**Hand-over: automatic kebab slicing robot**

The customer runs busy grill restaurants. The cook who carves by hand stands in the heat all evening, and slices vary. They want a counter machine that turns and grills a doner cone and slices it unattended. We plan 120 a year.

**Meat**
- Cones of 10 to 65 kg, up to 420 mm across and 600 mm high, narrowing downward by up to 5°.
- Slices settable from 1 to 5 mm. One full-height cut takes at most 4 s.
- The knife may press on the meat with 40 N at most. No more than a 60 mm core may be left.

**Heat**
- Electric, at least 7 kW, set separately at several heights.
- The cook brings the heat closer as the cone shrinks, with less than 50 N by hand.

**Site**
- One 400 V three-phase outlet, 16 A; one 230 V outlet, 1000 W for the robot itself.
- The feet stand on a bench 700 mm deep. The bay is 820 mm wide, 1200 mm deep and 1300 mm high, with every movement included and cords left out.
- At most 150 kg without meat.

**Hygiene and safety**
- Fat, steam and a daily wash. Spit, drip tray and knife guard come off without tools. Whatever touches meat is food-grade.
- An emergency stop brings the knife to rest within 1 s.
- Powered closing gaps leave 25 mm for a finger (ISO 13854).

**Money**
The list price is about €25,000, so factory cost must stay below €10,000, with at most €10,000 for dedicated tools.

**Who builds it**
We are a medium-sized maker of catering machines with our own machining, sheet-metal, welding and assembly shops. Outside suppliers cast, mould, extrude, forge, spin, print and coat for us, and make circuit boards. Drives and electrics come from catalogues.

The designer's answer:

**What the cone and the knife ask for**

1. **Load cases.** The cone puts 640 N on the spit. The knife adds 40 N sideways at any height. A cone 20 mm off centre adds 640 × 20 / 800 = 16 N at the top, so the upper support sees about 50 N.

**Where the movements go**

2. **The cone stands on its drive.** Hung from above, it would put 640 N × 505 mm = 323 N·m into the rear post. Standing, it leaves about 50 N × 0.8 m = 40 N·m. The top arm only steadies the tip.

3. **The whole column travels toward the meat.** The alternative is a slide in line behind the knife. With rails, blocks and motor it is about 595 mm long, which makes the machine some 1500 mm deep; the bay gives 1200. So the infeed lies in the closed base, and a column beside the cone carries the lift.

4. **The arm is a quarter circle.** With the blade at a radius of 180 mm, a straight brace from column to head would pass about 150 mm from the spit's axis, through the meat. A 60 × 30 × 2 tube bent at 230 mm goes round it. The 40 N gives 40 × 268 / 3530 = 3 MPa.

5. **A closed tube takes the twist.** The knife's 40 N acts 359 mm from the column's tube: 14.4 N·m. A 1.5 mm folded skin alone would turn by about 23° over 884 mm. A 100 × 30 × 3 tube moves the blade 0.2 mm. The lift's bed, 178 mm wide in the direction of the push, is bolted to it. The sheet is only a cover.

**Four driven axes**

6. **Spit.** Bringing a full cone to 5 rpm in 0.1 s takes ½ × 65 × 0.21² × 5.2 = 7.5 N·m. The knife adds at most 40 × 0.21 = 8.4. A 2 N·m closed-loop stepper and a 30:1 worm, rated 20 N·m, cover this, and the worm holds the cone. Two 6205 bearings carry the weight.

7. **Infeed.** Column and arm weigh about 47 kg (estimate). At 1 m/s² they need 47 N, plus 40 N at the knife and seal friction. The axis gives 400 N through a 16 × 5 ball screw, for 0.35 N·m at the motor. The column hangs 220 mm outside the rails' middle: 38 kg × 9.81 × 0.22 = 82 N·m, or 410 N on each of four 15 mm blocks.

8. **Lift.** The arm's 9 kg (estimate) needs 88 N, plus acceleration and cutting. The axis gives 300 N at 250 mm/s with a 10 mm lead. That screw runs back under load, so the motor has a 2 N·m brake against 0.14 N·m.

9. **Knife.** A 120 mm blade at 3,500 rpm runs at 22 m/s. The 150 W motor's 0.4 N·m gives 6.7 N at the rim. The blade leans 8°, so its lower edge leads and a cone narrowing by 5° clears the upper one.

**Holding the slice thickness**

10. **A sprung paddle feels the uncut meat just below the edge.** Its 32° swing covers 0 to 8 mm, and a touchless sensor reads it. The infeed corrects the depth. A fixed path would ignore the cone's real shape.

11. **A bevelled lip takes the slice off the blade's back** and a chute turns it down. The lip has slots and is set 0.4 mm from the blade with a feeler gauge, so the welded head needs no fine tolerance.

**Heat that follows the meat**

12. **Two glass-fronted panels form a V.** Eight 1 kW elements sit at four heights, one regulator per height. The fullest phase carries 3000 / 230 = 13 A.

13. **The grill slides 150 mm on ball bushes.** It weighs about 27 kg (estimate) and overhangs its guides, which loads the bushes with some 2.2 kN in all. Plain bushes at a friction of 0.1 would need 220 N.

**Making 120 a year without dies**

14. **Stainless 304, laser-cut, folded, rolled and TIG-welded.** The tool budget rules out a drawn tray or die-cast housings. Shapes therefore have straight bends or rolled curves, and the tray's rim is a developed cone. Frame and post are mostly sawn box tube.

15. **Aluminium 6061 for beds, carriages and bearing housings.** The lift's bed weighs about 4 kg; in steel it would be 12, against a 150 kg limit. Rail seats are milled last.

16. **One drive kit for infeed and lift.** Drive block, tail block, nut bracket, bearings and coupling are the same, which serves cost and spares.

**Bought parts and cables**

- Motors, worm reducer, ball screws, rails, ball bushes, blade, heating elements, glass, seals, touchscreen, safety relay and supplies.
- Two 7 mm cables reach the column through a drag chain of 55 mm radius. A second chain serves the head. Sensor and guard switch unplug at a hatch in the arm.
- The grill has its own cord.

**Order of assembly**

1. Weld the frame with its post.
2. Fit spit housing, shaft, reducer and motor.
3. Build the infeed on its bed and bolt it in; add the electrics.
4. Fit shell, carriage, deck and covers over their seals.
5. Bolt on the column, then the lift carriage, the arm with its head, and the lift drive.
6. Build the grill on a bench and slide it into its guides.
7. Fit tray, top arm, spit, blade, guard and follower; set the lip; test earth, stop and heat.

**Service**

- With the top holder out, a 23 mm lift frees the spit; there are 28 mm.
- A side panel opens on breaker, fuses and the base's two drivers with the cone in place.
- The spit's seal comes out upward, once tray, drive head and cross pin are off. The infeed motor is slow to reach: rear cover, seal cap and deck must come off as well.

**Check against the brief**

- 65 kg cone: met by the drive, which needs 16 of 20 N·m; the 74 mm flange named below is still to be tested.
- 420 × 600 mm: met. The column's cover stands 238 mm from the axis, and the blade's lower edge rises 660 mm above the flange.
- 5° taper: met by the 8° lean.
- 60 mm core: met, with 56 mm at the limit switch (50 at the buffer) over most of the height and 60 mm in the lowest 25. The follower hangs below the blade, so a 112 mm flange would keep the blade outside it in the lowest 30 mm. Pressed in, the follower lies 8.8 mm behind the blade's edge and passes a flange of up to 2 × (30 + 8.8) = 77.6 mm; this one has 74. The paddle would feel steel there, so on the last rounds the controller drives the lowest 25 mm by position. It must also end the stroke just above the flange: the lift can take the blade's edge 380 − 364 = 16 mm below the flange's top, and at a 60 mm core that edge stands 37 − 30 = 7 mm inside the rim. The meat's 640 N press on the flange with 0.16 N/mm², against 0.07 at 112 mm; whether it carries 65 kg of meat must be tested.
- 1 to 5 mm slices and 40 N: to be tested on meat. The infeed can push with 400 N and the lift with 300, so the controller must cap both.
- Cut in 4 s: 600 / 250 = 2.4 s plus ramps; motor torque at 1,500 rpm to be tested.
- 7 kW, several heights, 16 A: met with 8 kW, four heights, 13 A, provided that one height's pair is split over two phases by a two-pole regulator; unsplit, one phase would carry 4000 / 230 = 17 A.
- Grill under 50 N: expected with ball bushes; to be tested.
- 230 V, 1000 W: not shown yet; the estimate is 3.9 A or about 900 W, and the consumers have to be added up.
- Bench: met, the feet span 601 mm.
- Bay: met as drawn, still to be checked with the screen. Width 767 mm over the column's hood; depth 1090 mm with head out and grill back; height 1182 mm with the head up, and 1259 mm while the top holder is drawn.
- 150 kg: met on estimate without the screen. The plan is 120 kg, and summing the pieces gives nearer 134; weigh the first machine with its screen on.
- Washing: met for spit, tray and the guard's front, which come off by hand. The plate behind the blade stays on, and the blade needs a pin spanner. The column's outlet slots would let the wash in from the side, so a hood covers them, open only below. The inlet slots in its bottom have none: the column must be wiped, not hosed, until a spray test shows that the inside stays dry.
- Food-grade: met for spit, blade, follower's paddle, lip, chute and tray, all stainless. An anodised aluminium nose behind the blade can be splashed; it must become stainless or get a proven food-grade coating.
- Knife at rest in 1 s: the blade alone needs 0.26 s at the rated 0.4 N·m, less at peak torque, but the motor's rotor adds to it. The relay must let the drive brake before it cuts the power; to be tested.
- 25 mm finger gap: met at both ends of the infeed slot. Missed between the blade and the 15 mm spit, where only (50 − 15) / 2 = 17.5 mm remain, and above the flange, where the blade comes down almost to the steel, so the screen named below must keep fingers out. The other moving gaps are to be assessed.
- Cost: not costed; a priced parts list with hours must show the €10,000, and a list of jigs the tool budget. Die-free sheet work, shared drives and catalogue parts serve it.

**Weak spots**

- The blade is open toward the meat, so the site needs its own risk assessment. That keeps no hand away: a screen round the cutting area must let knife, infeed and lift run only while it is shut, through the safety relay, and stay locked until they stand still. In the blade's 0.26 s a hand at 1.6 m/s comes 0.42 m closer, not counting the delay of relay and drive, and the bay has no such room. Its size and its distance from the knife have to be worked out within the bay and the 16 kg left.
- With the largest cone, slices fall up to 275 mm from the axis; the tray's rim is at 286. If slices drift past it in trials, the chute must throw them further inward.
- Grill temperatures are estimates: 880 °C at the elements, 575 °C at the glass. Measure both at full heat and choose sheaths and glass rated for them.

The model that follows has no screen yet. I hold back its release until it is in.

design.py (build123d, millimetres) builds the pieces and their assembly, and ends with product, the parts list, where each made piece names the folder of its shop programs. Part 1 of 6:

FILE: design.py
"""Kebab slicing robot: a turning spit before a sliding grill, and a travelling column whose arm carries the circular knife."""
from functools import cache
from math import cos, radians, sin, tan

from build123d import *


RIGHT, BACK, UP = Vector(1, 0, 0), Vector(0, 1, 0), Vector(0, 0, 1)
LEFT, FRONT, DOWN = -RIGHT, -BACK, -UP
SIDES = (-1, 1)
CUT = Mode.SUBTRACT
PITCH = {3: 0.5, 4: 0.7, 5: 0.8, 6: 1, 8: 1.25, 12: 1.75}
CLEAR = {3: 3.4, 4: 4.5, 5: 5.5, 6: 6.6, 8: 9, 10: 11}
BREAK, FINE_BREAK, LEAD_IN = 0.3, 0.2, 0.5
CLINCH_HOLE, RIVET_NUT_D, RIVET_NUT_L = 5.4, 9, 15  # M4 clinch nuts in sheet up to 2 mm, M6 rivet nuts in the frame's tubes
DOWEL = {d: round(d - 0.03, 2) for d in (3, 4, 6, 8, 10)}  # reamed tight for pins and bushes


def at(x, y, z, out=UP):
    """A place on a face; its z axis points out of the work."""
    return Plane((x, y, z), z_dir=out).location


def circle(d, count, z, first=0, out=UP):
    """Places on a pitch circle about z."""
    angles = [radians(first + 360 * k / count) for k in range(count)]
    return [at(d / 2 * cos(a), d / 2 * sin(a), z, out) for a in angles]


def within(frame, places):
    """Places of a sub-assembly, seen from outside it."""
    return [frame * place for place in places]


def each(frames, places):
    return [frame * place for frame in frames for place in places]


# Base; its origin lies on the floor under the spit
BASE_R, BASE_BACK, BASE_BOTTOM, SHELL_T = 250, 475, 59, 1.5
SHELL_IN = BASE_R - SHELL_T
DECK_Z, DECK_T, DECK_KINK, DECK_BACK, DECK_SLOPE = 214, 2, 100, 306, 9.5
RISE = tan(radians(DECK_SLOPE))
FRAME_Z, TUBE_W, TUBE_H, TUBE_T, TUBE_R = 62, 40, 30, 3, 4  # tube frame
FRAME_TOP = FRAME_Z + TUBE_H
HOOP_T = 4
FRAME_HALF = SHELL_IN - HOOP_T
FRONT_TUBE_Y, MID_TUBE_Y, REAR_TUBE_Y, SIDE_TUBE_X = -62, 90, 455, 200
FRONT_TUBE_HALF, FRONT_TUBE_MITRE = 235.5, 15
FOOT_X, FOOT_D, BOSS_D, BOSS_LIP = 218, 84, 20, 3
FEET = [Pos(s * FOOT_X, y, 0) for y in (FRONT_TUBE_Y, REAR_TUBE_Y) for s in SIDES]
LEG_X, LEG_W, BEAM_Z, BEAM_HALF, BEAM_PLATE_T = 115, 40, 304, 147, 6
POST_W, POST_D, POST_TOP, POST_CAP_T = 80, 60, 1132, 4
LIGHT_T, LIGHT_R = 2, 3  # wall and corner of beam, post and top arm
POST_Y = BASE_BACK + POST_D / 2
REAR_COVER_Z, REAR_COVER_SKIRT, COVER_T = 270, 42, 1.2
FAN_X, FAN_Z, FAN_HOLES = 190, 160, 71.5  # 80 mm fan
HOOD_HALF, HOOD_DEPTH, HOOD_Z = 31, 25, (-42, 36)  # a hood over each vent sheds wash water
BUFFER_H = 8
SWITCH = at(BASE_R, 274, 137, RIGHT)
RESET = at(BASE_R, 335, 140, RIGHT)
INLET = at(BASE_R, 420, 104, RIGHT)
BUTTON_HOLE = 22.3  # IEC 60947-5-1 mounting hole
HOOP_SCREWS = [Rot(0, 0, 46.5 * (k - 1.5)) * at(0, -BASE_R, 77, FRONT) for k in range(4)]
HOOP_SCREWS += [at(s * BASE_R, y, z, s * RIGHT) for s in SIDES for y, z in ((30, 84), (REAR_TUBE_Y - 40, 77))]
REAR_COVER_SCREWS = [at(s * (BASE_R + COVER_T), y, 237, s * RIGHT) for s in SIDES for y in (352, 462)]
BOTTOM_SCREWS = [at(s * 150, y, FRAME_Z - 1, DOWN) for y in (FRONT_TUBE_Y, MID_TUBE_Y, REAR_TUBE_Y) for s in SIDES]
PANEL_HOLES = ((60, 77), (180, 77), (LEG_X, 245))
PANEL_SCREWS = [at(s * x, BASE_BACK + SHELL_T, z, BACK) for s in SIDES for x, z in PANEL_HOLES]
FAN_SCREWS = [at(s * FAN_X + i * FAN_HOLES / 2, BASE_BACK + SHELL_T, FAN_Z + k * FAN_HOLES / 2, BACK) for s in SIDES for i in SIDES for k in SIDES]
DECK_NORMAL = Vector(0, -RISE, 1)


def deck_z(y):
    """The height of the deck's top."""
    return DECK_Z + max(y - DECK_KINK, 0) * RISE


def on_deck(x, y):
    return at(x, y, deck_z(y), DECK_NORMAL if y > DECK_KINK else UP)


TRAY_BUFFERS = [on_deck(s * x, y) for x, y in ((94, -212), (200, 70), (200, 260)) for s in SIDES]
DRAINS = [at(x, y, FRAME_Z) for x, y in ((0, -170), (-110, 14), (110, -20), (-120, 270), (60, 270), (-233, 270), (233, 270))]  # one in each bay of the frame
SEAL_T, SQUEEZE, FOAM_T = 2, 0.4, 3  # flat seals of rubber and of foam are drawn into what they press on
WALL_TOP = REAR_COVER_Z - COVER_T - SEAL_T  # the shell, the rear panels and the deck's upstand end under the rear cover's seals
LEDGE_R, LEDGE_T, DECK_SCREW_R = 237, 3, 242.5  # the deck is screwed down on a gasket, onto a ledge welded into the shell
DECK_SCREWS = [Rot(0, 0, 36 * k) * on_deck(0, -DECK_SCREW_R) for k in range(-2, 3)] + [on_deck(s * DECK_SCREW_R, y) for s in SIDES for y in (70, 180, 285)]
SERVICE_X, SERVICE_Y, SERVICE_STEP = BASE_R + SEAL_T, (40, 297), (247, 164)  # the side panel lies on a gasket and is notched round the main switch, which stays on the shell
SERVICE_LAND, SERVICE_SILL, SERVICE_LINTEL = 16, FRAME_TOP + 4, 24  # the window behind it opens on breaker, fuses, drivers and supplies
SERVICE_SCREWS = [at(SERVICE_X + SHELL_T, y, deck_z(y) - drop, RIGHT) for y, drop in ((48, 20), (146, 13), (259, 13))]
SERVICE_SCREWS += [at(SERVICE_X + SHELL_T, y, 84, RIGHT) for y in (48, 239)]  # in the hoop
SEAM_W, SEAM_DEPTH = 0.4, 0.3  # the mitres of the grill's frames are engraved in one sheet

# Tray
TRAY_Z, TRAY_TOP, TRAY_BACK, TRAY_FLARE, TRAY_T = DECK_Z + BUFFER_H, 274, 283, 35, 1.2
TRAY_FLOOR_R, COLLAR_D, COLLAR_T, COLLAR_TOP = 249, 48, 2, 287

# Spit and its drive
BRIDGE_TOP, BRIDGE_T, BRIDGE_W, BRIDGE_FRONT, BRIDGE_BACK, BRIDGE_BORE = 142, 6, 120, -68, 96, 50
REDUCER_FACE, REDUCER_HOLES, REDUCER_PILOT = 75, 65, 55  # output face of a size 30 worm reducer
REDUCER_TOP, REDUCER_H, WORM_OFFSET, WORM_RATIO, REDUCER_FLANGE_X = 127, 58, 30, 30, 62  # it hangs on the shaft; an arm with a rubber bush takes its torque
REDUCER_BOTTOM, END_WASHER_T = REDUCER_TOP - REDUCER_H, 4
TORQUE_ARM_T, TORQUE_BUSH = 4, (12, 20, 14)
TORQUE_EYE = at(-50, 42, BRIDGE_TOP - BRIDGE_T - TORQUE_BUSH[2], DOWN)
WORM_Z = REDUCER_TOP - REDUCER_H / 2
SPIT_MOTOR = Plane((REDUCER_FLANGE_X, WORM_OFFSET, WORM_Z), x_dir=FRONT, z_dir=LEFT).location
HOUSING_D, HOUSING_NECK, HOUSING_FLANGE_D, HOUSING_FLANGE_T, HOUSING_TOP = 80, 70, 108, 8, DECK_Z + SEAL_T  # the deck lies on its shoulder
SPIT_BEARING, SPIT_BEARING_Z = (25, 52, 15), (154, 195)  # 6205
SEAL_CAP_D, SEAL_CAP_T, SEAL_CAP_NOSE, SEAL_CAP_TOP, SPIT_SEAL = 88, 5, 43, 224, (25, 35, 7)
SHAFT_BOTTOM, SHAFT_TOP, KEY_Z, KEY_W, KEY_L = REDUCER_BOTTOM + 1, 244, 100, 5, 32  # DIN 6885 key
DRIVE_HEAD_D, DRIVE_HEAD_Z, SEAT_Z, TENON = 40, 226, 300, (36, 10, 6)  # the head lifts off, so that the tray comes out
CROSS_PIN_D, CROSS_PIN_L, CROSS_PIN_Z, PIN_SLOT = 8, 35, 235.5, (8.2, 15)
CROSS_PIN_SCREW = at(0, 0, CROSS_PIN_Z + CROSS_PIN_D / 2 + 4)  # with it slack the pin slides out, and frees cap, seal and deck
SOCKET_D, SOCKET_Z, SOCKET_TOP, SPIT_FLANGE_D, SPIT_FLANGE_T = 62, 283, 375, 74, 5  # the follower passes the flange at a 60 mm core
SPIT_D, SPIT_BOTTOM, SPIT_SHOULDER, SPIT_TIP, SPIT_TIP_D, SPIT_PIN_Z = 15, 318, 1088, 1110, 10, (488, 747)  # a lift of 23 frees the spit; the top arm leaves 28
SPIT_JOINT, SPIT_SPIGOT = SPIT_SHOULDER - 16, (8, 12)  # the tip is welded on and ground flush
HEIGHT, HOLDER_D, HOLDER_Z, TOP_BOSS_D, TOP_BOSS_H, BUSH = 1180, 18, 1091, 42, 32, (10.15, 13, 16)
TOP_ARM_Z, TOP_ARM_START, TOP_ARM_END, BRACKET_FRONT, BRACKET_T, BRACKET_GAP = 1154, 10, 530, 324, 3, 40.4
CRUSH_TUBE_D = 12
REDUCER_SCREWS = circle(REDUCER_HOLES, 4, REDUCER_TOP + TORQUE_ARM_T, 45)
HOUSING_SCREWS = circle(94, 4, BRIDGE_TOP + HOUSING_FLANGE_T, 45)
SHAFT_END_SCREW = at(0, 0, REDUCER_BOTTOM - END_WASHER_T, DOWN)
SEAL_CAP_SCREWS = circle(61, 4, HOUSING_TOP + SEAL_CAP_T)
TOP_ARM_BOLTS = [at(BRACKET_GAP / 2 + BRACKET_T, 362 + 69 * k, TOP_ARM_Z + 1, RIGHT) for k in range(3)]

# Motors: NEMA 23 face
MOTOR_W, MOTOR_HOLES, MOTOR_PILOT, MOTOR_FLANGE_T, MOTOR_SHAFT = 57, 47.14, 38.1, 5, 8
STEPPER_L, BRAKED_L, BLADE_MOTOR_L = 96, 134, 70
MOTOR_SCREWS = [at(i * MOTOR_HOLES / 2, k * MOTOR_HOLES / 2, -MOTOR_FLANGE_T, DOWN) for i in SIDES for k in SIDES]

# The two screw axes: y along the travel from the drive block's face, z up from the mounting face
SCREW_Z, RAIL_X, RAIL_W, RAIL_START, RAIL_PITCH, GUIDE_H = 72, 50, 15, 5, 60, 28
CARRIAGE_L, CARRIAGE_T, GUIDE_Y, GUIDE_HOLES = 135, 20, (33, 102), 26
CARRIAGE_TOP = GUIDE_H + CARRIAGE_T
BLOCK_W, DRIVE_BLOCK_L, DRIVE_BLOCK_H, TAIL_BLOCK_L, TAIL_BLOCK_H, BUFFER_Z = 60, 68, 102, 20, 92, 36
FIXED_BEARING, SMALL_BEARING = (12, 28, 8), (10, 26, 8)  # 6001, 6000
BEARING_PROUD = 0.3  # the fixed pair stands out of the drive block, so that the retainer clamps its outer rings
BRACKET_W, BRACKET_L, BRACKET_H, NUT_D, NUT_FLANGE_T, RETAINER_T = 56, 40, 46, 28, 10, 3
BRACKET_Y, BRACKET_GRIP = CARRIAGE_L - BRACKET_L, 40
COUPLING, COUPLING_Y, KEY_HOLE_Y = (25, 30), -60, -45
COUPLING_SCREWS = [at(0, KEY_HOLE_Y + s * 7, SCREW_Z + 11.5) for s in SIDES]
INFEED_RANGE, INFEED_LEAD, LIFT_RANGE, LIFT_LEAD = (-5, 255), 5, (-500, 178), 10
INFEED_L, LIFT_L = (hi - lo + CARRIAGE_L + 2 * BUFFER_H for lo, hi in (INFEED_RANGE, LIFT_RANGE))
AXIS_MOTOR = Plane((0, -DRIVE_BLOCK_L, SCREW_Z), x_dir=UP, z_dir=BACK).location
ON_SCREW = Plane((0, 0, SCREW_Z), x_dir=UP, z_dir=BACK).location
ON_BEARINGS = ON_SCREW * Pos(0, 0, BEARING_PROUD)
GUIDES = [Pos(s * RAIL_X, y, 0) for s in SIDES for y in GUIDE_Y]
GUIDE_SCREWS = [g * at(i * GUIDE_HOLES / 2, k * GUIDE_HOLES / 2, GUIDE_H + 11) for g in GUIDES for i in SIDES for k in SIDES]
BRACKET_SCREWS = [at(s * 21, BRACKET_Y + y, CARRIAGE_TOP + BRACKET_GRIP) for s in SIDES for y in (20, 33)]
NUT_SCREWS = within(Pos(0, BRACKET_Y - NUT_FLANGE_T, 0) * ON_SCREW, circle(38, 4, 0, 45, DOWN))
RETAINER_SCREWS = within(ON_BEARINGS, circle(42, 4, RETAINER_T, 45))
BED_T, BED_LAND, RAIL_GRIP, BLOCK_GRIP = 10, 2, 4.5, 3.5
BED_GROOVES = ((0.25 - RAIL_X, RAIL_W + 0.5), (0, BLOCK_W + 0.05), (RAIL_X, RAIL_W + 1))  # one rail is pressed against its groove's outer flank, the other set to it; both blocks fit theirs
CHAIN_W, CHAIN_H, CHAIN_R, CHAIN_END_L, CHAIN_END_T, CHAIN_PLATE_T = 28, 20, 55, 20, 3, 3  # drag chains
CHAIN_END_SCREWS = [at(s * 7, CHAIN_END_L / 2, CHAIN_END_T) for s in SIDES]
CHAIN_PLATE_Z = CARRIAGE_TOP + BRACKET_H
CHAIN_PLATE_SCREWS = [at(s * 12, BRACKET_Y + 26.5, CHAIN_PLATE_Z + CHAIN_PLATE_T) for s in SIDES]


def block_screws(length, t):
    """Screws that hold the drive block and the tail block from behind a plate of thickness t."""
    return [at(s * 20, y, -t, DOWN) for y in (12 - DRIVE_BLOCK_L, -16, length + TAIL_BLOCK_L / 2) for s in SIDES]


def rail_holes(length):
    return range(RAIL_START + 20, length - 20, RAIL_PITCH)


def rail_screws(length):
    return [at(s * RAIL_X, y, -RAIL_GRIP, DOWN) for s in SIDES for y in rail_holes(length)]


def switch_screws(switches):
    return [p * at(0, s * 13, 4) for p in switches for s in SIDES]


def end_buffers(length):
    return [at(0, 0, BUFFER_Z, BACK), at(0, length, BUFFER_Z, FRONT)]


SWITCH_Y = BUFFER_H + 3  # a limit switch trips 3 mm before the buffer
INFEED_SWITCHES, LIFT_SWITCHES = ([Pos(0, SWITCH_Y, 0) * Rot(0, 0, 90), Pos(0, length - SWITCH_Y, 0) * Rot(0, 0, -90)] for length in (INFEED_L, LIFT_L))
INFEED_X, INFEED_Y = -150, -3
INFEED = Pos(INFEED_X, INFEED_Y, FRAME_TOP + BED_T)
INFEED_CARRIAGE = INFEED * Pos(0, BUFFER_H - INFEED_RANGE[0], 0)
BED_SCREWS = [at(x, y, FRAME_TOP + BED_T) for y, xs in ((FRONT_TUBE_Y, (-200, -100)), (MID_TUBE_Y - 9, (-170, -130)), (REAR_TUBE_Y, (-200, -160))) for x in xs]
OUTRIGGER, OUTRIGGER_Y, CARRIAGE_HALF, GROOVE_W, GROOVE_DEPTH, GROOVE_END = 286, (22, 147), 70, 17, 12, 190
FINGER_GAP = 25  # ISO 13854; it stays between the carriage and each end of the slot through which it leaves the base
SLOT_Y = tuple(INFEED_CARRIAGE.position.Y + edge + end + s * FINGER_GAP for edge, end, s in zip(OUTRIGGER_Y, INFEED_RANGE, SIDES))
SLOT_Z = FRAME_TOP + BED_T + GUIDE_H + CARRIAGE_T / 2
LIP_T, LIP_GRIP, BAR_T = 1.5, 1.3, 2  # the lips of both slots are squeezed under bars
SEAL_BAR_HOLES, SEAL_BAR_L = [133 * (k - 1.5) for k in range(4)], SLOT_Y[1] - SLOT_Y[0] + 10
SEAL_BARS = [Plane((-BASE_R - LIP_GRIP, sum(SLOT_Y) / 2, SLOT_Z + s * 22), x_dir=BACK, z_dir=LEFT).location for s in SIDES]
SEAL_BAR_SCREWS = [bar * at(x, 0, BAR_T) for bar in SEAL_BARS for x in SEAL_BAR_HOLES]
BASE_CHAIN_X, TROUGH_T = -64, 2
INFEED_CHAIN_END = Pos(BASE_CHAIN_X - INFEED_X, BRACKET_Y + 1, CHAIN_PLATE_Z) * Rot(0, 180, 0)
TROUGH_Z = (INFEED_CARRIAGE * INFEED_CHAIN_END).position.Z - 2 * CHAIN_R - CHAIN_H
BASE_CHAIN_END = Pos(BASE_CHAIN_X, 230, TROUGH_Z)

# Column; its origin lies on the floor under its middle
COLUMN = Pos(-370, 65, 0)
COL_HALF, COL_DEEP, COL_BOTTOM, COL_TOP, COL_END_T = 76, 105, 40, 1158, 2
SIDE_COVER_X, SIDE_COVER_Z, FRONT_RETURN = 131.5, 302, 43
SIDE_COVER_T, SIDE_COVER_RETURN, SIDE_COVER_BACK = 2, 9, 88  # the arm runs 5.5 or more from the cover and its studs
SPINE_T, SPINE_FRONT, SPINE_LIP, SPINE_LEFT = 1.5, -101, 54, -72  # the spine is a skin; a closed tube and the lift's bed carry the arm
SPINE_X, SPINE_BACK = COL_HALF - SHELL_T, COL_DEEP - SHELL_T
FOOT_PLATE_Z, FOOT_PLATE_T = FRAME_TOP + BED_T + CARRIAGE_TOP, 10
FOOT_PLATE_TOP, CORE_TOP, MOTOR_WELL = FOOT_PLATE_Z + FOOT_PLATE_T, COL_TOP - COL_END_T - 1, (22, 31)  # the lift's motor hangs left of and before this corner
TORSION_W, TORSION_D, BED_FRONT = 100, 30, -78
LAND_X, TORSION_FRONT = SPINE_X - SPINE_T - BED_T - BED_LAND, SPINE_BACK - SPINE_T - TORSION_D
TORSION_SCREWS = [at(LAND_X + 5.5, TORSION_FRONT + TORSION_D / 2, 175 + 132 * k, RIGHT) for k in range(8)]
BED_FOOT_SCREW = at(LAND_X + 6, BED_FRONT + 10, FOOT_PLATE_Z, DOWN)
LIFT_Z = 304
LIFT_ON_SPINE = Plane((LAND_X + BED_LAND, 0, LIFT_Z), x_dir=FRONT, z_dir=LEFT).location
LIFT = COLUMN * LIFT_ON_SPINE
LIFT_CARRIAGE = LIFT * Pos(0, BUFFER_H - LIFT_RANGE[0], 0)
FOOT_SCREWS = [at(x, y, FOOT_PLATE_TOP) for x, y in ((38, -18), (38, 55), (-8, 55), (-52, 55))]
FRONT_SCREWS = [at(s * 46, -COL_DEEP, z, FRONT) for z in (57, 1141) for s in SIDES]
FRONT_SCREWS += [at(COL_HALF, -70, 365 + 125 * k, RIGHT) for k in (0, 1, 2, 3, 5, 6)]
DOOR_SCREWS = [at(-28, SPINE_BACK + COVER_T, 180 + 235 * k, BACK) for k in range(5)]
COLUMN_HOOD, COLUMN_HOOD_HALF, COLUMN_HOOD_Z = Pos(SHELL_T - COL_HALF, 20, 1076) * Rot(0, 0, 90), 74, (-54, 46)  # its mouth is as large as the outlet's slots
SIDE_COVER_SCREWS = [at(SIDE_COVER_X, 70, 320 + 206 * k, RIGHT) for k in range(5)]
COVER_SPACERS = SIDE_COVER_SCREWS + [at(SIDE_COVER_X, -38, z, RIGHT) for z in (309, 1144)]  # the last two back the cover's free edge
SPACER_L = SIDE_COVER_X - SIDE_COVER_T - SPINE_X
LIP_Y, LIP_BAR_L, LIP_BAR_HOLES = -51, CORE_TOP - SIDE_COVER_Z, [162 * (k - 2.5) for k in range(6)]
STUD_L, STUD_FLANGE = 6, (4.5, 0.8)  # weld studs to ISO 13918 leave the side cover's face unmarked
LIP_WALLS = [Plane((x, LIP_Y, SIDE_COVER_Z + LIP_BAR_L / 2), x_dir=UP, z_dir=out).location for x, out in ((SPINE_X, RIGHT), (SPINE_X + SPACER_L, LEFT))]
LIP_STUDS = [wall * Pos(x, 0, 0) for wall in LIP_WALLS for x in LIP_BAR_HOLES]
LIFT_CHAIN_X = -56
COLUMN_CHAIN_END = Plane((LIFT_CHAIN_X, SPINE_BACK - SPINE_T, 671), x_dir=LEFT, z_dir=FRONT).location
CHAIN_STUDS = [COLUMN_CHAIN_END * s * Pos(0, 0, -CHAIN_END_T) for s in CHAIN_END_SCREWS]
SPINE_STUDS = LIP_STUDS[:6] + CHAIN_STUDS
SCREEN_Z, SCREEN_W, SCREEN_H = 816, 116, 142
SCREEN_SCREWS = [at(s * 44, -COL_DEEP, SCREEN_Z + k * 86, FRONT) for s in SIDES for k in SIDES]
STOP_BUTTON, START_BUTTON = at(-2, -COL_DEEP, 971, FRONT), at(-2, -COL_DEEP, 925, FRONT)
EARTH_SCREW = at(34, -COL_DEEP, 980, FRONT)
BOARD_W, BOARD_H, BOARD_T, BOARD_Z, BOARD_SPACER = 102, 90, 1.6, 1046, 12
BOARD_HOLES = ((-44, 37), (44, 37), (0, -37))
PLUG_X, PLUG_Y = 22, {"J1": 28, "J2": 12, "J3": -3, "J5": -17, "J4": -29}
BOARD = Plane((0, -COL_DEEP + SHELL_T + BOARD_SPACER, BOARD_Z), x_dir=LEFT, z_dir=BACK).location
BOARD_FRONT_SCREWS = [BOARD * at(x, y, -BOARD_SPACER - SHELL_T, DOWN) for x, y in BOARD_HOLES]
BOARD_SCREWS = [BOARD * at(x, y, BOARD_T) for x, y in BOARD_HOLES]

# Arm
ARM_X, ARM_Y, ARM_Z, ARM_R, ARM_W, ARM_H, ARM_T, ARM_CORNER = -268, -362, 866, 230, 30, 60, 2, 3
ARM_REAR, ARM_END, ARM_SWEEP = 100, 52, 85
ARM_CENTRE = Vector(ARM_X + ARM_R, ARM_Y + ARM_R * sin(radians(ARM_SWEEP)), ARM_Z)
ARM_JOINT = Vector(ARM_CENTRE.X - ARM_R * cos(radians(ARM_SWEEP)), ARM_Y, ARM_Z)  # butt weld, ground flush
HATCH_ANGLE, HATCH_SPAN, HATCH_H, HAND_HOLE, PULL_HOLE = 64, 9, 52, 40, 32  # a hand hole near the head, and a plugged hole where the cables enter the arm
HATCH_R = ARM_R - ARM_W / 2 - SEAL_T - SHELL_T


def on_hatch(angle, z=0):
    return Pos(ARM_CENTRE) * Rot(0, 0, HATCH_ANGLE + angle) * Plane((-HATCH_R, 0, z), x_dir=FRONT, z_dir=RIGHT).location


HATCH_SCREWS = [on_hatch(s * 7.5) for s in SIDES]
HATCH_NUT_D, HATCH_NUT_L = 6, 9  # M4 rivet nuts in the arm
HEAD_SOCKETS, SOCKET_L, PLUG_OUTLET = [on_hatch(0, s * 9) for s in SIDES], 12, at(17, 0, 19, RIGHT)  # the follower's sensor and the guard's switch unplug here
LUG_SIDES, LUG_Y, LUG_L = (-20, 30), 54, ARM_X - ARM_W / 2 - LIFT.position.X + GUIDE_H
CABLE_BORE, CABLE_BORE_X, SLEEVE_D, SLEEVE_END = 15, 18, 14, SCREW_Z + 13  # a plastic tube takes the head's cables past the ball screw and into the arm
SLEEVE_L = SLEEVE_END - GUIDE_H + LUG_L + ARM_T + 1
LIFT_CHAIN_END = Plane((CABLE_BORE_X - CHAIN_H / 2, CHAIN_END_L, LAND_X + BED_LAND - LIFT_CHAIN_X), x_dir=UP, z_dir=RIGHT).location
PLOUGH_L, PLOUGH_H = 66, 13  # two gables part the slot's lips above and below the arm
PLOUGHS = [Pos(ARM_X, COLUMN.position.Y - 59, ARM_Z + s * ARM_H / 2) * Rot(0, 90 - 90 * s, 0) for s in SIDES]
LUG_SCREWS = [at(x, LUG_Y + s * 20, GUIDE_H + 12) for x in (-12, 21) for s in SIDES]

# Head; its origin is the middle of the blade's face, y points at the meat
HEAD_TILT = 8
HEAD = Pos(0, -288.5, 923) * Rot(HEAD_TILT, 0, 0)
ON_BLADE = Plane((0, 0, 0), x_dir=LEFT, z_dir=BACK).location
BOX_HALF, BOX_HIGH, BOX_BACK = 55, 51, -154
CHASSIS_T, CHASSIS_HALF, CHASSIS_Z, CHASSIS_FRONT = 3, BOX_HALF - SHELL_T, -49.5, -16
BOX_FRONT = CHASSIS_FRONT - CHASSIS_T - SEAL_T
CHUTE_Y, CHUTE_Z, CHUTE_R, CHUTE_ANGLES, CHUTE_FLATS = -35.5, -50, 25, (50, 180), (16, 2.5)  # it turns the slice down into the tray
CHUTE_BACK, FRONT_BOTTOM, FRONT_HALF = -62, -29.2, BOX_HALF + 2  # the chassis's floor and front end on the chute
GUARD_R, GUARD_SKIRT, GUARD_FACE = 82, -38, 1
BLADE_D, BLADE_T, BLADE_BEVEL, BLADE_BORE, BLADE_DISH, DRIVE_PIN_R = 120, 2, 20, 16, 3, 12  # the retainer lies in its dished hub
CHUTE_LIP_HALF, CHUTE_LIP_L, CHUTE_LIP_T, CHUTE_LIP_LAND = 50, 21.5, 2, 0.3  # a bevelled lip takes the slice off the blade's back
CHUTE_LIP_GAP, CHUTE_LIP_SLOT = 0.4, 8.5  # it is set to the blade with a feeler gauge; its slots give 1.7 either way
CHUTE_FLAT = Pos(0, CHUTE_Y, CHUTE_Z) * Rot(CHUTE_ANGLES[0] - 90, 0, 0) * Pos(0, 0, CHUTE_R - CHUTE_LIP_T)
CHUTE_LIP = CHUTE_FLAT * Pos(0, (-BLADE_T - CHUTE_LIP_GAP - (CHUTE_FLAT * Pos(0, 0, CHUTE_LIP_LAND)).position.Y) / sin(radians(CHUTE_ANGLES[0])), 0)
CHUTE_LIP_SCREWS = [at(s * 35, -15, 0, DOWN) for s in SIDES]
GUARD_GAP = 2.5  # the guard's face rings the edge and overlaps it nowhere
BELL_D, BELL_FRONT, BELL_BACK, BELL_NOSE, BELL_FLAT = 76, CHASSIS_FRONT - CHASSIS_T, -77, 34, -22
BLADE_BEARING_Y, BLADE_SEAL, BLADE_SEAL_Y = (-43, -29), (12, 22, 7), -19
BLADE_MOTOR = ON_BLADE * Pos(0, 0, BELL_BACK)
BLADE_COUPLING, BLADE_COUPLING_Y, BELL_KEY_Y, BELL_KEY_D = (20, 25), -73, -60, 18
BLADE_COUPLING_SCREWS = [at(-9.5, BELL_KEY_Y - 6, 0, LEFT), at(-10, BELL_KEY_Y + 6, 0, LEFT)]
BELL_SCREWS = [ON_BLADE * Rot(0, 0, angle) * at(27, 0, CHASSIS_FRONT + CHASSIS_T) for angle in (-20, 50, 130, 200)]
GUARD_SCREWS = [at(s * 34, BELL_FRONT, 56, FRONT) for s in SIDES]
TOP_THUMB, SIDE_THUMB = at(0, CHASSIS_FRONT, 70, FRONT), at(GUARD_R, -5, -27, RIGHT)
GUARD_BOSSES = [TOP_THUMB, at(-71, CHASSIS_FRONT, -8, FRONT)]  # the second is the seat of the guard's left leg
GUARD_SWITCH = at(-68, CHASSIS_FRONT + CHASSIS_T, -29, BACK)
GUARD_MAGNET = GUARD_SWITCH * Pos(0, 0, GUARD_FACE - CHASSIS_FRONT - 2 * CHASSIS_T) * Rot(180, 0, 0)
MOTOR_GROMMET = at(-CHASSIS_HALF, -82, -36, LEFT)
BOX_SCREWS = [at(s * BOX_HALF, -125, -39, s * RIGHT) for s in SIDES] + [at(s * 45, BOX_BACK, 0, FRONT) for s in SIDES]
SHIELD_X, SHIELD_SLOPE, SHIELD_T, SHIELD_BACK, SHIELD_FRONT = 115, 20, 3, -17, 54
SHIELD = Pos(0, -37, -52.5) * Rot(SHIELD_SLOPE, 0, 0)
SHIELD_SCREWS = [SHIELD * at(x, 9, 0) for x in (61, 69.5)]

# Follower: a paddle that trails its axle on the down stroke; its origin lies on the axle, and it stands square to the arm
FOLLOWER = Pos((HEAD * Pos(0, 0, -BLADE_D / 2)).position + (0, -16, -19))
FOLLOWER_SET, FOLLOWER_SWING, FOLLOWER_HALF, FOLLOWER_L = 34, 32, 49, 20  # its swing spans slices of 0 to 8 mm
AXLE_D, STUB_D, STUB_L, MAGNET = 10, 8, 3.5, (6, 2.5)
PADDLE, PADDLE_FACE, TAB_W, TAB_ROOT = Rot(-FOLLOWER_SET, 0, 0), AXLE_D / 2 + SHELL_T, 10, 6
YOKE_HALF, YOKE_NOSE, YOKE_BACK = 56, 8, ARM_Y + ARM_W / 2 - FOLLOWER.position.Y
AXLE = Plane((CHASSIS_T - YOKE_HALF + 1 - STUB_L, 0, 0), x_dir=BACK, z_dir=RIGHT).location
RELEASE, RELEASE_BOSS_D, RELEASE_BOSS_L, RELEASE_PILOT = at(YOKE_HALF, 0, 0, RIGHT), 16, 14, 11
RELEASE_L, RELEASE_D, RELEASE_POINT = 25, 5.5, 4.5  # the axle turns on a thumb screw's dog point, with 0.5 to its shoulder; seven turns back free the follower for washing
SPRING_X, SPRING_Z, SPRING_D, SPRING_WIRE, SPRING_FREE, SPRING_COILS, GUIDE_PIN_D = TAB_W / 2 - FOLLOWER_HALF, 11, 7.5, 0.8, 80, 24, 5
SPRING_NECK, SPRING_BEAD = (5.8, 2), (6.3, 1.5)  # the spring's end coils snap over a bead on its pin, and stay there when the follower is out
TAB_BACK = (PADDLE * Pos(0, PADDLE_FACE, TAB_ROOT)).position.Y - SHELL_T
SPRING_L = TAB_BACK - YOKE_BACK - CHASSIS_T
GUIDE_PIN = at(SPRING_X, YOKE_BACK, SPRING_Z, BACK)
GUIDE_PIN_L = (TAB_BACK - (SPRING_Z + GUIDE_PIN_D / 2) * sin(radians(FOLLOWER_SWING))) / cos(radians(FOLLOWER_SWING)) - YOKE_BACK  # its tip ends the swing
STOP_PIN, REST_PIN = at(SPRING_X, 4.5, 0, FRONT), at(-YOKE_HALF, -11, 4, RIGHT)
SENSOR_T, SENSOR_BACK = 9, -31
SENSOR_SCREWS = [at(-YOKE_HALF - SENSOR_T, y, 0, LEFT) for y in (-18, -26)]

# Grill; y is measured from the spit
VEE_Y, VEE_ANGLE, PANEL_HALF, PANEL_D, PANEL_Z, GRILL_TOP = 182, 20, 87.5, 48, 323, 1102
PANELS = [Pos(0, VEE_Y, 0) * Rot(0, 0, -s * VEE_ANGLE) * Pos(s * (PANEL_HALF + 0.5), 0, 0) for s in SIDES]
WINDOW_HALF, WINDOW_RIM, PANE_HALF, PANE_T, TAPE_T = 60.5, 24, 67, 4, 1
MITRES = [[Vector(s * (WINDOW_HALF + step), 0, z + k * (step - WINDOW_RIM)) for step in (1, WINDOW_RIM - 3)] for s in SIDES for z, k in ((PANEL_Z, -1), (GRILL_TOP, 1))]
GRILL_HALF, GRILL_Z, GRILL_BACK, GRILL_T, WING_Y = 195, 368, 324, 2, 152
KNOB_BOX_X, KNOB_BOX_Y, KNOB_D, KNOB_PITCH = 294, 212, 52, 154
TICK_R, TICK_L = 32, 8
KNOB_X = (GRILL_HALF + KNOB_BOX_X) / 2
KNOBS = [Plane((KNOB_X, KNOB_BOX_Y, 936 - KNOB_PITCH * k), x_dir=RIGHT, z_dir=FRONT).location for k in range(4)]
REGULATOR_SCREWS = [k * at(s * 14, 0, 0) for k in KNOBS for s in SIDES]
LIMITER = Plane((KNOB_X, KNOB_BOX_Y, 1073), x_dir=RIGHT, z_dir=FRONT).location
LIMITER_SCREWS = [LIMITER * at(s * 39, 0, 0) for s in SIDES]
LIMITER_RESET, BOOT_HOLE = at(KNOB_X, KNOB_BOX_Y + 25, GRILL_TOP + GRILL_T), 12  # it is pressed through a closed boot in the lid
BAFFLE_FRONT = 30  # a baffle behind the seam between the two panels keeps spray and fat from the terminals
BACK_T, LID_SKIRT, OUTLET_Z = 1, 24, 1040  # the lid laps over the back, and a hood covers the air outlet
GRILL_HOOD, GRILL_HOOD_HALF, GRILL_HOOD_DEPTH, GRILL_HOOD_Z = Pos(56, GRILL_BACK + BACK_T, OUTLET_Z), 216, 20, (-40, 32)
LAMP, GRILL_INLET = at(KNOB_BOX_X, 255, 394, RIGHT), at(272, 296, GRILL_Z, DOWN)
CLIP_X, CLIP_Z, CLIP_PITCH, CLIP_T = 77, (371, 763, 1043), 22, 9
CLIPS = [Pos(s * CLIP_X, COVER_T, z) * Rot(0, 90 - 90 * s, 0) for s in SIDES for z in CLIP_Z]
CLIP_SCREWS = [c * at(0, -COVER_T, k * CLIP_PITCH / 2, FRONT) for c in CLIPS for k in SIDES]
PAN_HALF, PAN_T, BOARD_DEPTH, BOARD_RIM_Y = PANEL_HALF - COVER_T, 1, 20, 11  # the insulation's rim screens frame and tape from the elements
PAN_TAB_W, PAN_TAB_L, PAN_SLOT = 40, 26, 8.5  # the studs slide in slots as the hot pan grows
PAN_SCREWS = [at(s * PANEL_HALF, 21, z, s * RIGHT) for s in SIDES for z in (375, 712, 1050)]
PAN_STUDS = [at(0, PANEL_D - PAN_T, z, BACK) for z in (GRILL_Z + 16, GRILL_TOP - 16)]
PAN_EARTH, LIMITER_BULB = at(0, PANEL_D - PAN_T, 440, BACK), at(-30, PANEL_D, 1073, BACK)
ELEMENT_D, ELEMENT_Y, ELEMENT_HALF, ELEMENT_PASSES, ELEMENT_PITCH, ELEMENT_LEG = 6.5, 17, 46, 12, 14, 16  # 4 W/cm2
ELEMENTS = [Pos(0, ELEMENT_Y, 986 - 185 * k) for k in range(4)]
ELEMENT_COLLAR, ELEMENT_THREAD, COLD_END, TERMINAL_L, LOCK_WASHER_T = 14, 9, 30, 10, 1  # unheated legs carry the end seals out behind the pan
ELEMENT_ENDS = [at(ELEMENT_HALF, PANEL_D - ELEMENT_Y, s * ELEMENT_LEG, BACK) for s in SIDES]
ELEMENT_STUD = at(-30, PANEL_D - ELEMENT_Y, 0, BACK)  # it carries a strap that is crimped to every pass
ELEMENT_LEGS, ELEMENT_STUDS = each(ELEMENTS, ELEMENT_ENDS), each(ELEMENTS, [ELEMENT_STUD])
WING_SCREWS = [at(s * 184, WING_Y, 430 + 203 * k, FRONT) for s in SIDES for k in range(4)]
BACK_SCREWS = [at(x, GRILL_BACK + t, z, BACK) for t, z in ((BACK_T, GRILL_Z + 13), (BACK_T + GRILL_T, GRILL_TOP - 13)) for x in (-160, 0, 160, 230)]
GRILL_RANGE, SLIDE_X, SLIDE_Z, SLIDE_D, SLIDE_THREAD, BALL_BUSH = (-32, 118), 185, 320, 20, 14, (20, 32, 42)
SHOE_W, SHOE_FRONT, SHOE_L, SHOE_BORE, SHOE_PLATE_T = 60, 190, 68, 40, 4
GUIDE_BLOCK_W, GUIDE_BLOCK_L = 64, 102
BUSH_Y = (4, GUIDE_BLOCK_L - 4 - BALL_BUSH[2])  # each bush slides into an H7 bore between two circlips
BUSH_GROOVE_D, BUSH_GROOVE_W, RING_T = 33.7, 1.3, 1.2  # DIN 472, 32 mm
BUSH_GROOVES = [at(0, y + dy, 0, BACK) for y in BUSH_Y for dy in (-BUSH_GROOVE_W, BALL_BUSH[2])]
GUIDE_BLOCK_Y = SHOE_FRONT + SHOE_L + GRILL_RANGE[1]
SLIDE_START = SHOE_FRONT + SHOE_L - SHOE_BORE
SLIDE_L = GUIDE_BLOCK_Y + GUIDE_BLOCK_L - GRILL_RANGE[0] - SLIDE_START
SHOES = [Pos(s * SLIDE_X, SHOE_FRONT, SLIDE_Z) for s in SIDES]
SHOE_SCREWS = [at(0, y, GRILL_Z + GRILL_T + SHOE_PLATE_T - SLIDE_Z) for y in (14, SHOE_L - 14)]
GUIDE_BLOCKS = [Pos(s * SLIDE_X, GUIDE_BLOCK_Y, SLIDE_Z) * Rot(0, 90 + 90 * s, 0) for s in SIDES]
GUIDE_BLOCK_SCREWS = [at(GUIDE_BLOCK_W / 2 + BEAM_PLATE_T, y, s * 22, RIGHT) for y in (14, 42) for s in SIDES]
LOCK_SEAT = at(-SLIDE_D / 2, GUIDE_BLOCK_L / 2, 0, LEFT)
LOCK = GUIDE_BLOCKS[1] * LOCK_SEAT  # on the side of the knobs, away from the column

# Electrical units: length, width, height; each has an ear and a screw at both ends
SUPPLY_48, SUPPLY_24, DRIVER, FILTER, STRIP = (237, 100, 41), (162, 43, 32), (118, 75, 34), (90, 50, 30), (84, 40, 18)
PLATE_Z = FRAME_TOP + 2
SUPPLY_48_AT, SUPPLY_24_AT, FILTER_AT = (Pos(x, y, PLATE_Z) * Rot(0, 0, 90) for x, y in ((7, 266), (82.5, 214), (82.5, 378)))
BASE_DRIVERS = [Pos(170, y, PLATE_Z) for y in (136, 212)]
DIN_RAIL, DIN_RAIL_L = Pos(150, 345, PLATE_Z), 172
CONTROL_RAIL, CONTROL_RAIL_L = Pos(SIDE_TUBE_X, 30, FRAME_TOP), 132  # the extra-low voltages have a rail of their own, far from the mains
MAINS_POLES, CONTROL_POLES = [2.4, 6.2, 6.2, 6.2, 7], [1.2] + 14 * [5.2] + 4 * [8.2] + [1.2]  # partition, L, N, PE and end stop; plain and fused terminals between end plates
COLUMN_DRIVERS = [Plane((-26, TORSION_FRONT, z), x_dir=UP, z_dir=FRONT).location for z in (800, 990)]
COLUMN_STRIP = Plane((LAND_X, -64, 226), x_dir=UP, z_dir=LEFT).location
GRILL_STRIP = Plane((GRILL_HALF, 269.5, 418), x_dir=BACK, z_dir=RIGHT).location
GRILL_EARTH = at(262, 240, GRILL_Z)
BASE_EARTH = at(229, 400, FRAME_TOP)
HYBRID_Z, HYBRID_D = FOOT_PLATE_Z - 7, 7
PLATE_SCREWS = [at(x, y, PLATE_Z) for x, y in ((80, MID_TUBE_Y), (205, 305), (205, 385), (0, REAR_TUBE_Y))]


def ears(place, size):
    return [place * at(s * (size[0] / 2 - 4), 0, 2) for s in SIDES]


BASE_UNIT_SCREWS = ears(SUPPLY_48_AT, SUPPLY_48) + ears(SUPPLY_24_AT, SUPPLY_24) + ears(FILTER_AT, FILTER) + [e for d in BASE_DRIVERS for e in ears(d, DRIVER)]
DIN_SCREWS, CONTROL_SCREWS = ([rail * at(0, s * (length / 2 - 6), 1) for s in SIDES] for rail, length in ((DIN_RAIL, DIN_RAIL_L), (CONTROL_RAIL, CONTROL_RAIL_L)))
COLUMN_UNIT_SCREWS = [e for d in COLUMN_DRIVERS for e in ears(d, DRIVER)] + ears(COLUMN_STRIP, STRIP)


# Features
def outline(plane, points):
    """A closed sketch through (u, v), or (u, v, radius) at a rounded corner."""
    corners = []
    for a, b, c in zip(points[-1:] + points[:-1], points, points[1:] + points[:1]):
        tip, r = Vector(*b[:2]), b[2] if len(b) > 2 else 0
        u, v = (Vector(*a[:2]) - tip).normalized(), (Vector(*c[:2]) - tip).normalized()
        half = radians(u.get_angle(v)) / 2
        corners.append((tip + u * r / tan(half), tip + (u + v).normalized() * (r / sin(half) - r), tip + v * r / tan(half)) if r else (tip,))
    with BuildSketch(plane) as sketch:
        with BuildLine():
            for here, there in zip(corners, corners[1:] + corners[:1]):
                if len(here) == 3:
                    ThreePointArc(*here)
                if (here[-1] - there[0]).length > 1e-6:
                    Line(here[-1], there[0])
        make_face()
    face = sketch.sketch.face()
    return face if face.normal_at().dot(plane.z_dir) > 0 else -face


def rectangle(plane, u0, u1, v0, v1, r=0):
    return outline(plane, [(u0, v0, r), (u1, v0, r), (u1, v1, r), (u0, v1, r)])


def folded(plane, points, t):
    """The section of a bent sheet that lies left of the line through points; a third number is a bend's inside radius, else t."""
    path = [Vector(*p[:2]) for p in points]
    lefts = [UP.cross(b - a).normalized() for a, b in zip(path, path[1:])]
    near, far = [], []
    for k, p in enumerate(path):
        a, b = lefts[max(k - 1, 0)], lefts[min(k, len(lefts) - 1)]
        q = p + (a + b) * t / (1 + a.dot(b))
        r, turn = points[k][2] if len(points[k]) > 2 else t, a.cross(b).Z
        radii = (0, 0) if abs(turn) < 1e-9 else (r + t, r) if turn > 0 else (r, r + t)
        near.append((p.X, p.Y, radii[0]))
        far.append((q.X, q.Y, radii[1]))
    return outline(plane, near + far[::-1])


def rolled(plane, centre, r, angles, flats, t):
    """The section of a sheet that is rolled to the inside radius r between two angles, with a flat at each end."""
    (u, v), (first, last), outer = centre, map(radians, angles), r + t
    start, end = [(u + outer * cos(a) + flat * sin(a), v + outer * sin(a) - flat * cos(a)) for a, flat in ((first, flats[0]), (last, -flats[1]))]
    reach, middle = outer / cos((last - first) / 2), (first + last) / 2
    return folded(plane, [start, (u + reach * cos(middle), v + reach * sin(middle), r), end], t)


def flange(a, b, out, up, length, t, angle=90, wider=0):
    """A flange bent toward up, whose outside corner runs from a to b; past the bend it may be wider at both ends."""
    a, b = Vector(a), Vector(b)
    way, setback = (b - a).normalized(), 2 * t * tan(radians(angle / 2))
    plane = Plane(a, x_dir=out, z_dir=out.cross(up))
    tip = (length * cos(radians(angle)), length * sin(radians(angle)))
    extrude(folded(plane, [(-setback - 1, 0), (0, 0), tip], t), amount=(b - a).length, dir=way)
    if wider:
        leaf = rectangle(plane, -t, 0, setback + 0.5, length)
        extrude(leaf.translate(-way * wider), amount=(b - a).length + 2 * wider, dir=way)


def across_x(x=0):
    """Sketch plane with u along y and v along z."""
    return Plane.YZ.offset(x)


def across_y(y=0):
    """Sketch plane with u along x and v along z; it extrudes toward -y."""
    return Plane.XZ.offset(-y)


def level(z=0):
    return Plane.XY.offset(z)


def block(x0, x1, y0, y1, z0, z1, mode=Mode.ADD):
    with Locations((x0, y0, z0)):
        Box(x1 - x0, y1 - y0, z1 - z0, align=Align.MIN, mode=mode)


def rod(d, z0, z1, place=Location(), mode=Mode.ADD):
    with Locations(place * Pos(0, 0, (z0 + z1) / 2)):
        Cylinder(d / 2, z1 - z0, mode=mode)


def hexagon(flats, z0, z1, mode=Mode.ADD):
    with BuildSketch(level(z0)) as sketch:
        RegularPolygon(flats / 2, 6, major_radius=False)
    extrude(sketch.sketch, amount=z1 - z0, mode=mode)


def turn(profile):
    """A body of revolution about z through (diameter, z)."""
    revolve(outline(Plane.XZ, [(p[0] / 2, *p[1:]) for p in profile]), Axis.Z)


def tube(plane, w, h, wall, r, length):
    extrude(rectangle(plane, -w / 2, w / 2, -h / 2, h / 2, r), amount=length)
    extrude(rectangle(plane, wall - w / 2, w / 2 - wall, wall - h / 2, h / 2 - wall, r - wall), amount=length, mode=CUT)


def drill(places, d, depth, start=-0.5):
    """Holes that run into the work from start to depth below each place."""
    with Locations(*[p * Pos(0, 0, -(start + depth) / 2) for p in places]):
        Cylinder(d / 2, depth - start, mode=CUT)


def tap(places, size, depth, start=-0.5):
    """Blind threads, with the tap drill three pitches deeper."""
    drill(places, size, depth, start)
    drill(places, round(size - PITCH[size], 1), depth + 3 * PITCH[size], start)


def countersink(places, size, depth):
    """Seats for ISO 10642 heads."""
    drill(places, CLEAR[size], depth)
    with Locations(*[p * Pos(0, 0, -0.31 * size) for p in places]):
        Cone(0.5 * size, 1.12 * size, 0.62 * size, mode=CUT)


def seat(place, d, depth):
    """A bore with a lead-in chamfer."""
    drill([place], d, depth)
    with Locations(place * Pos(0, 0, -LEAD_IN / 2)):
        Cone(d / 2, d / 2 + LEAD_IN, LEAD_IN, mode=CUT)


def slots(plane, centres, length, width, depth, rotation=0):
    with BuildSketch(plane) as sketch:
        with Locations(*centres):
            SlotOverall(length, width, rotation=rotation)
    extrude(sketch.sketch, amount=depth, both=True, mode=CUT)


def seams(lines, out):
    """Engraved lines on a face that looks toward out; the beam leaves a V."""
    for a, b in lines:
        extrude(outline(Plane(a, x_dir=out, z_dir=b - a), [(-SEAM_DEPTH, 0), (SEAM_DEPTH, -SEAM_W), (SEAM_DEPTH, SEAM_W)]), amount=(b - a).length, mode=CUT)

def break_edges(sheet, t, size, shortest=1):
    """Chamfers the cut edges of a sheet t thick on both its sides, as the deburring brush leaves them; size 0 gives the blank as the laser cuts it.
    Edges under shortest, in reliefs and welded corners, are drawn square"""
    cuts = sheet.faces().filter_by(lambda face: 2 * face.area < t * face.outer_wire().length)
    on_cut = {edge: face for face in cuts for edge in face.edges() if edge.length > shortest}
    if size:
        chamfer([edge for face in sheet.faces() - cuts for edge in face.edges() if edge in on_cut and face.normal_at(edge @ 0.5).get_angle(on_cut[edge].normal_at(edge @ 0.5)) > 60], size)


def on_row(places, y):
    """Those places that lie on the cross tube at y."""
    return [p for p in places if abs(p.position.Y - y) < TUBE_W / 2]


# Base frame, TIG-welded
def cross_tube(y, half):
    tube(Plane((-half, y, FRAME_Z + TUBE_H / 2), x_dir=BACK, z_dir=RIGHT), TUBE_W, TUBE_H, TUBE_T, TUBE_R, 2 * half)
    drill(on_row(BED_SCREWS, y), RIVET_NUT_D, BED_T + TUBE_T + 1)
    drill(on_row(BOTTOM_SCREWS, y), 4, TUBE_T + 2)
    if feet := on_row(FEET, y):
        drill([f * Pos(0, 0, FRAME_TOP) for f in feet], BOSS_D, TUBE_H + 1)
    if screws := on_row(PLATE_SCREWS + CONTROL_SCREWS, y):
        drill(screws, 4, TUBE_T + 3)


def make_front_tube():
    with BuildPart() as p:
        cross_tube(FRONT_TUBE_Y, BASE_R)
        for s in SIDES:
            split(bisect_by=Plane((s * FRONT_TUBE_HALF, FRONT_TUBE_Y, 0), z_dir=(-s, tan(radians(FRONT_TUBE_MITRE)), 0)))
    return p.part


def make_middle_tube():
    with BuildPart() as p:
        cross_tube(MID_TUBE_Y, FRAME_HALF)
    return p.part


def make_rear_tube():
    with BuildPart() as p:
        cross_tube(REAR_TUBE_Y, FRAME_HALF)
        drill([s for s in PANEL_SCREWS if s.position.Z < FRAME_TOP], 4, SHELL_T + TUBE_T + 1)
    return p.part


SHORT_TUBE_L, LONG_TUBE_L = MID_TUBE_Y - FRONT_TUBE_Y - TUBE_W, REAR_TUBE_Y - MID_TUBE_Y - TUBE_W


def make_short_tube():
    with BuildPart() as p:
        tube(Plane(x_dir=LEFT, z_dir=BACK, origin=(0, 0, TUBE_H / 2)), TUBE_W, TUBE_H, TUBE_T, TUBE_R, SHORT_TUBE_L)
        drill(within(Pos(-SIDE_TUBE_X, -FRONT_TUBE_Y - TUBE_W / 2, -FRAME_Z), CONTROL_SCREWS[:1]), 4, TUBE_T + 3)
    return p.part


def make_long_tube():
    with BuildPart() as p:
        tube(Plane(x_dir=LEFT, z_dir=BACK, origin=(0, 0, TUBE_H / 2)), TUBE_W, TUBE_H, TUBE_T, TUBE_R, LONG_TUBE_L)
        drill(within(Pos(-SIDE_TUBE_X, -MID_TUBE_Y - TUBE_W / 2, -FRAME_Z), PLATE_SCREWS[1:3]), 4, TUBE_T + 3)
    return p.part


def horseshoe(z, r, t, back):
    return folded(level(z), [(-r, back), (-r, -r, r - t), (r, -r, r - t), (r, back)], t)


def make_hoop():
    with BuildPart() as p:
        extrude(horseshoe(FRAME_Z, SHELL_IN, HOOP_T, BASE_BACK), amount=TUBE_H)
        drill(HOOP_SCREWS + SERVICE_SCREWS[3:], 4, SEAL_T + 2 * SHELL_T + HOOP_T + 0.5)
    return p.part


BOSS_OUTSIDE = [(28, -BOSS_LIP), (28, 0), (BOSS_D - 0.3, 0), (BOSS_D - 0.3, TUBE_H - 0.5), (BOSS_D - 1.3, TUBE_H)]


def make_foot_boss():
    with BuildPart() as p:
        turn([(12, -BOSS_LIP), *BOSS_OUTSIDE, (12, TUBE_H)])
    return p.part


def make_bridge():
    with BuildPart() as p:
        path = [(BRIDGE_BACK, FRAME_TOP), (BRIDGE_BACK, BRIDGE_TOP, 9), (BRIDGE_FRONT, BRIDGE_TOP, 9), (BRIDGE_FRONT, FRAME_TOP)]
        extrude(folded(across_x(-BRIDGE_W / 2), path, BRIDGE_T), amount=BRIDGE_W)
        drill([at(0, 0, BRIDGE_TOP)], BRIDGE_BORE, BRIDGE_T + 1)
        drill([TORQUE_EYE], 8, TORQUE_BUSH[2] + BRIDGE_T + 1)
        drill(HOUSING_SCREWS, 6, HOUSING_FLANGE_T + BRIDGE_T + 1)
    return p.part


def make_reducer_ring():
    """The reducer's torque arm: a ring on its face with an eye for the rubber bush."""
    eye = TORQUE_EYE.position
    reach = Vector(eye.X, eye.Y).length
    with BuildPart() as p:
        rod(REDUCER_FACE + 7, REDUCER_TOP, REDUCER_TOP + TORQUE_ARM_T)
        extrude(outline(Plane((0, 0, REDUCER_TOP), x_dir=(eye.X, eye.Y, 0), z_dir=UP), [(0, -16), (reach + 16, -16, 16), (reach + 16, 16, 16), (0, 16)]), amount=TORQUE_ARM_T)
        rod(REDUCER_PILOT + 0.4, REDUCER_TOP, BRIDGE_TOP, mode=CUT)
        drill([TORQUE_EYE], TORQUE_BUSH[1], TORQUE_BUSH[2])
        drill(REDUCER_SCREWS, CLEAR[6], TORQUE_ARM_T + 1)
    return p.part


def make_end_washer():
    with BuildPart() as p:
        rod(24, 0, END_WASHER_T)
        countersink([at(0, 0, 0, DOWN)], 5, END_WASHER_T + 1)
    return p.part


def make_chain_trough():
    half, z = CHAIN_W / 2 + 1 + TROUGH_T, TROUGH_Z - TROUGH_T
    with BuildPart() as p:
        path = [(BASE_CHAIN_X + x, z + rise) for x, rise in ((-half, 16), (-half, 0), (half, 0), (half, 16))]
        extrude(folded(across_y(REAR_TUBE_Y - TUBE_W / 2), path, TROUGH_T), amount=LONG_TUBE_L)
        drill(within(BASE_CHAIN_END, CHAIN_END_SCREWS), 3, CHAIN_END_T + TROUGH_T + 1)
    return p.part


def make_leg():
    with BuildPart() as p:
        tube(Plane.XY, LEG_W, LEG_W, TUBE_T, TUBE_R, BEAM_Z - FRAME_TOP)
        drill([at(0, LEG_W / 2, PANEL_HOLES[2][1] - FRAME_TOP, BACK)], 4, TUBE_T + 1)
    return p.part


def make_beam():
    with BuildPart() as p:
        tube(across_x(-BEAM_HALF), LEG_W, LEG_W, LIGHT_T, LIGHT_R, 2 * BEAM_HALF)
        drill([at(0, 0, -LEG_W / 2, DOWN)], 4, 3)  # vent for welding
    return p.part


def make_beam_plate():
    with BuildPart() as p:
        extrude(rectangle(across_x(GUIDE_BLOCK_W / 2), 2, BASE_BACK + 5 - GUIDE_BLOCK_Y, -31, 31, 4), amount=BEAM_PLATE_T)
        drill(GUIDE_BLOCK_SCREWS, CLEAR[6], BEAM_PLATE_T + 1)
    return p.part


def make_post():
    with BuildPart() as p:
        tube(Plane.XY, POST_W, POST_D, LIGHT_T, LIGHT_R, POST_TOP - FRAME_Z)
        chamfer(p.edges().group_by(Axis.Z)[0], BREAK)
    return p.part
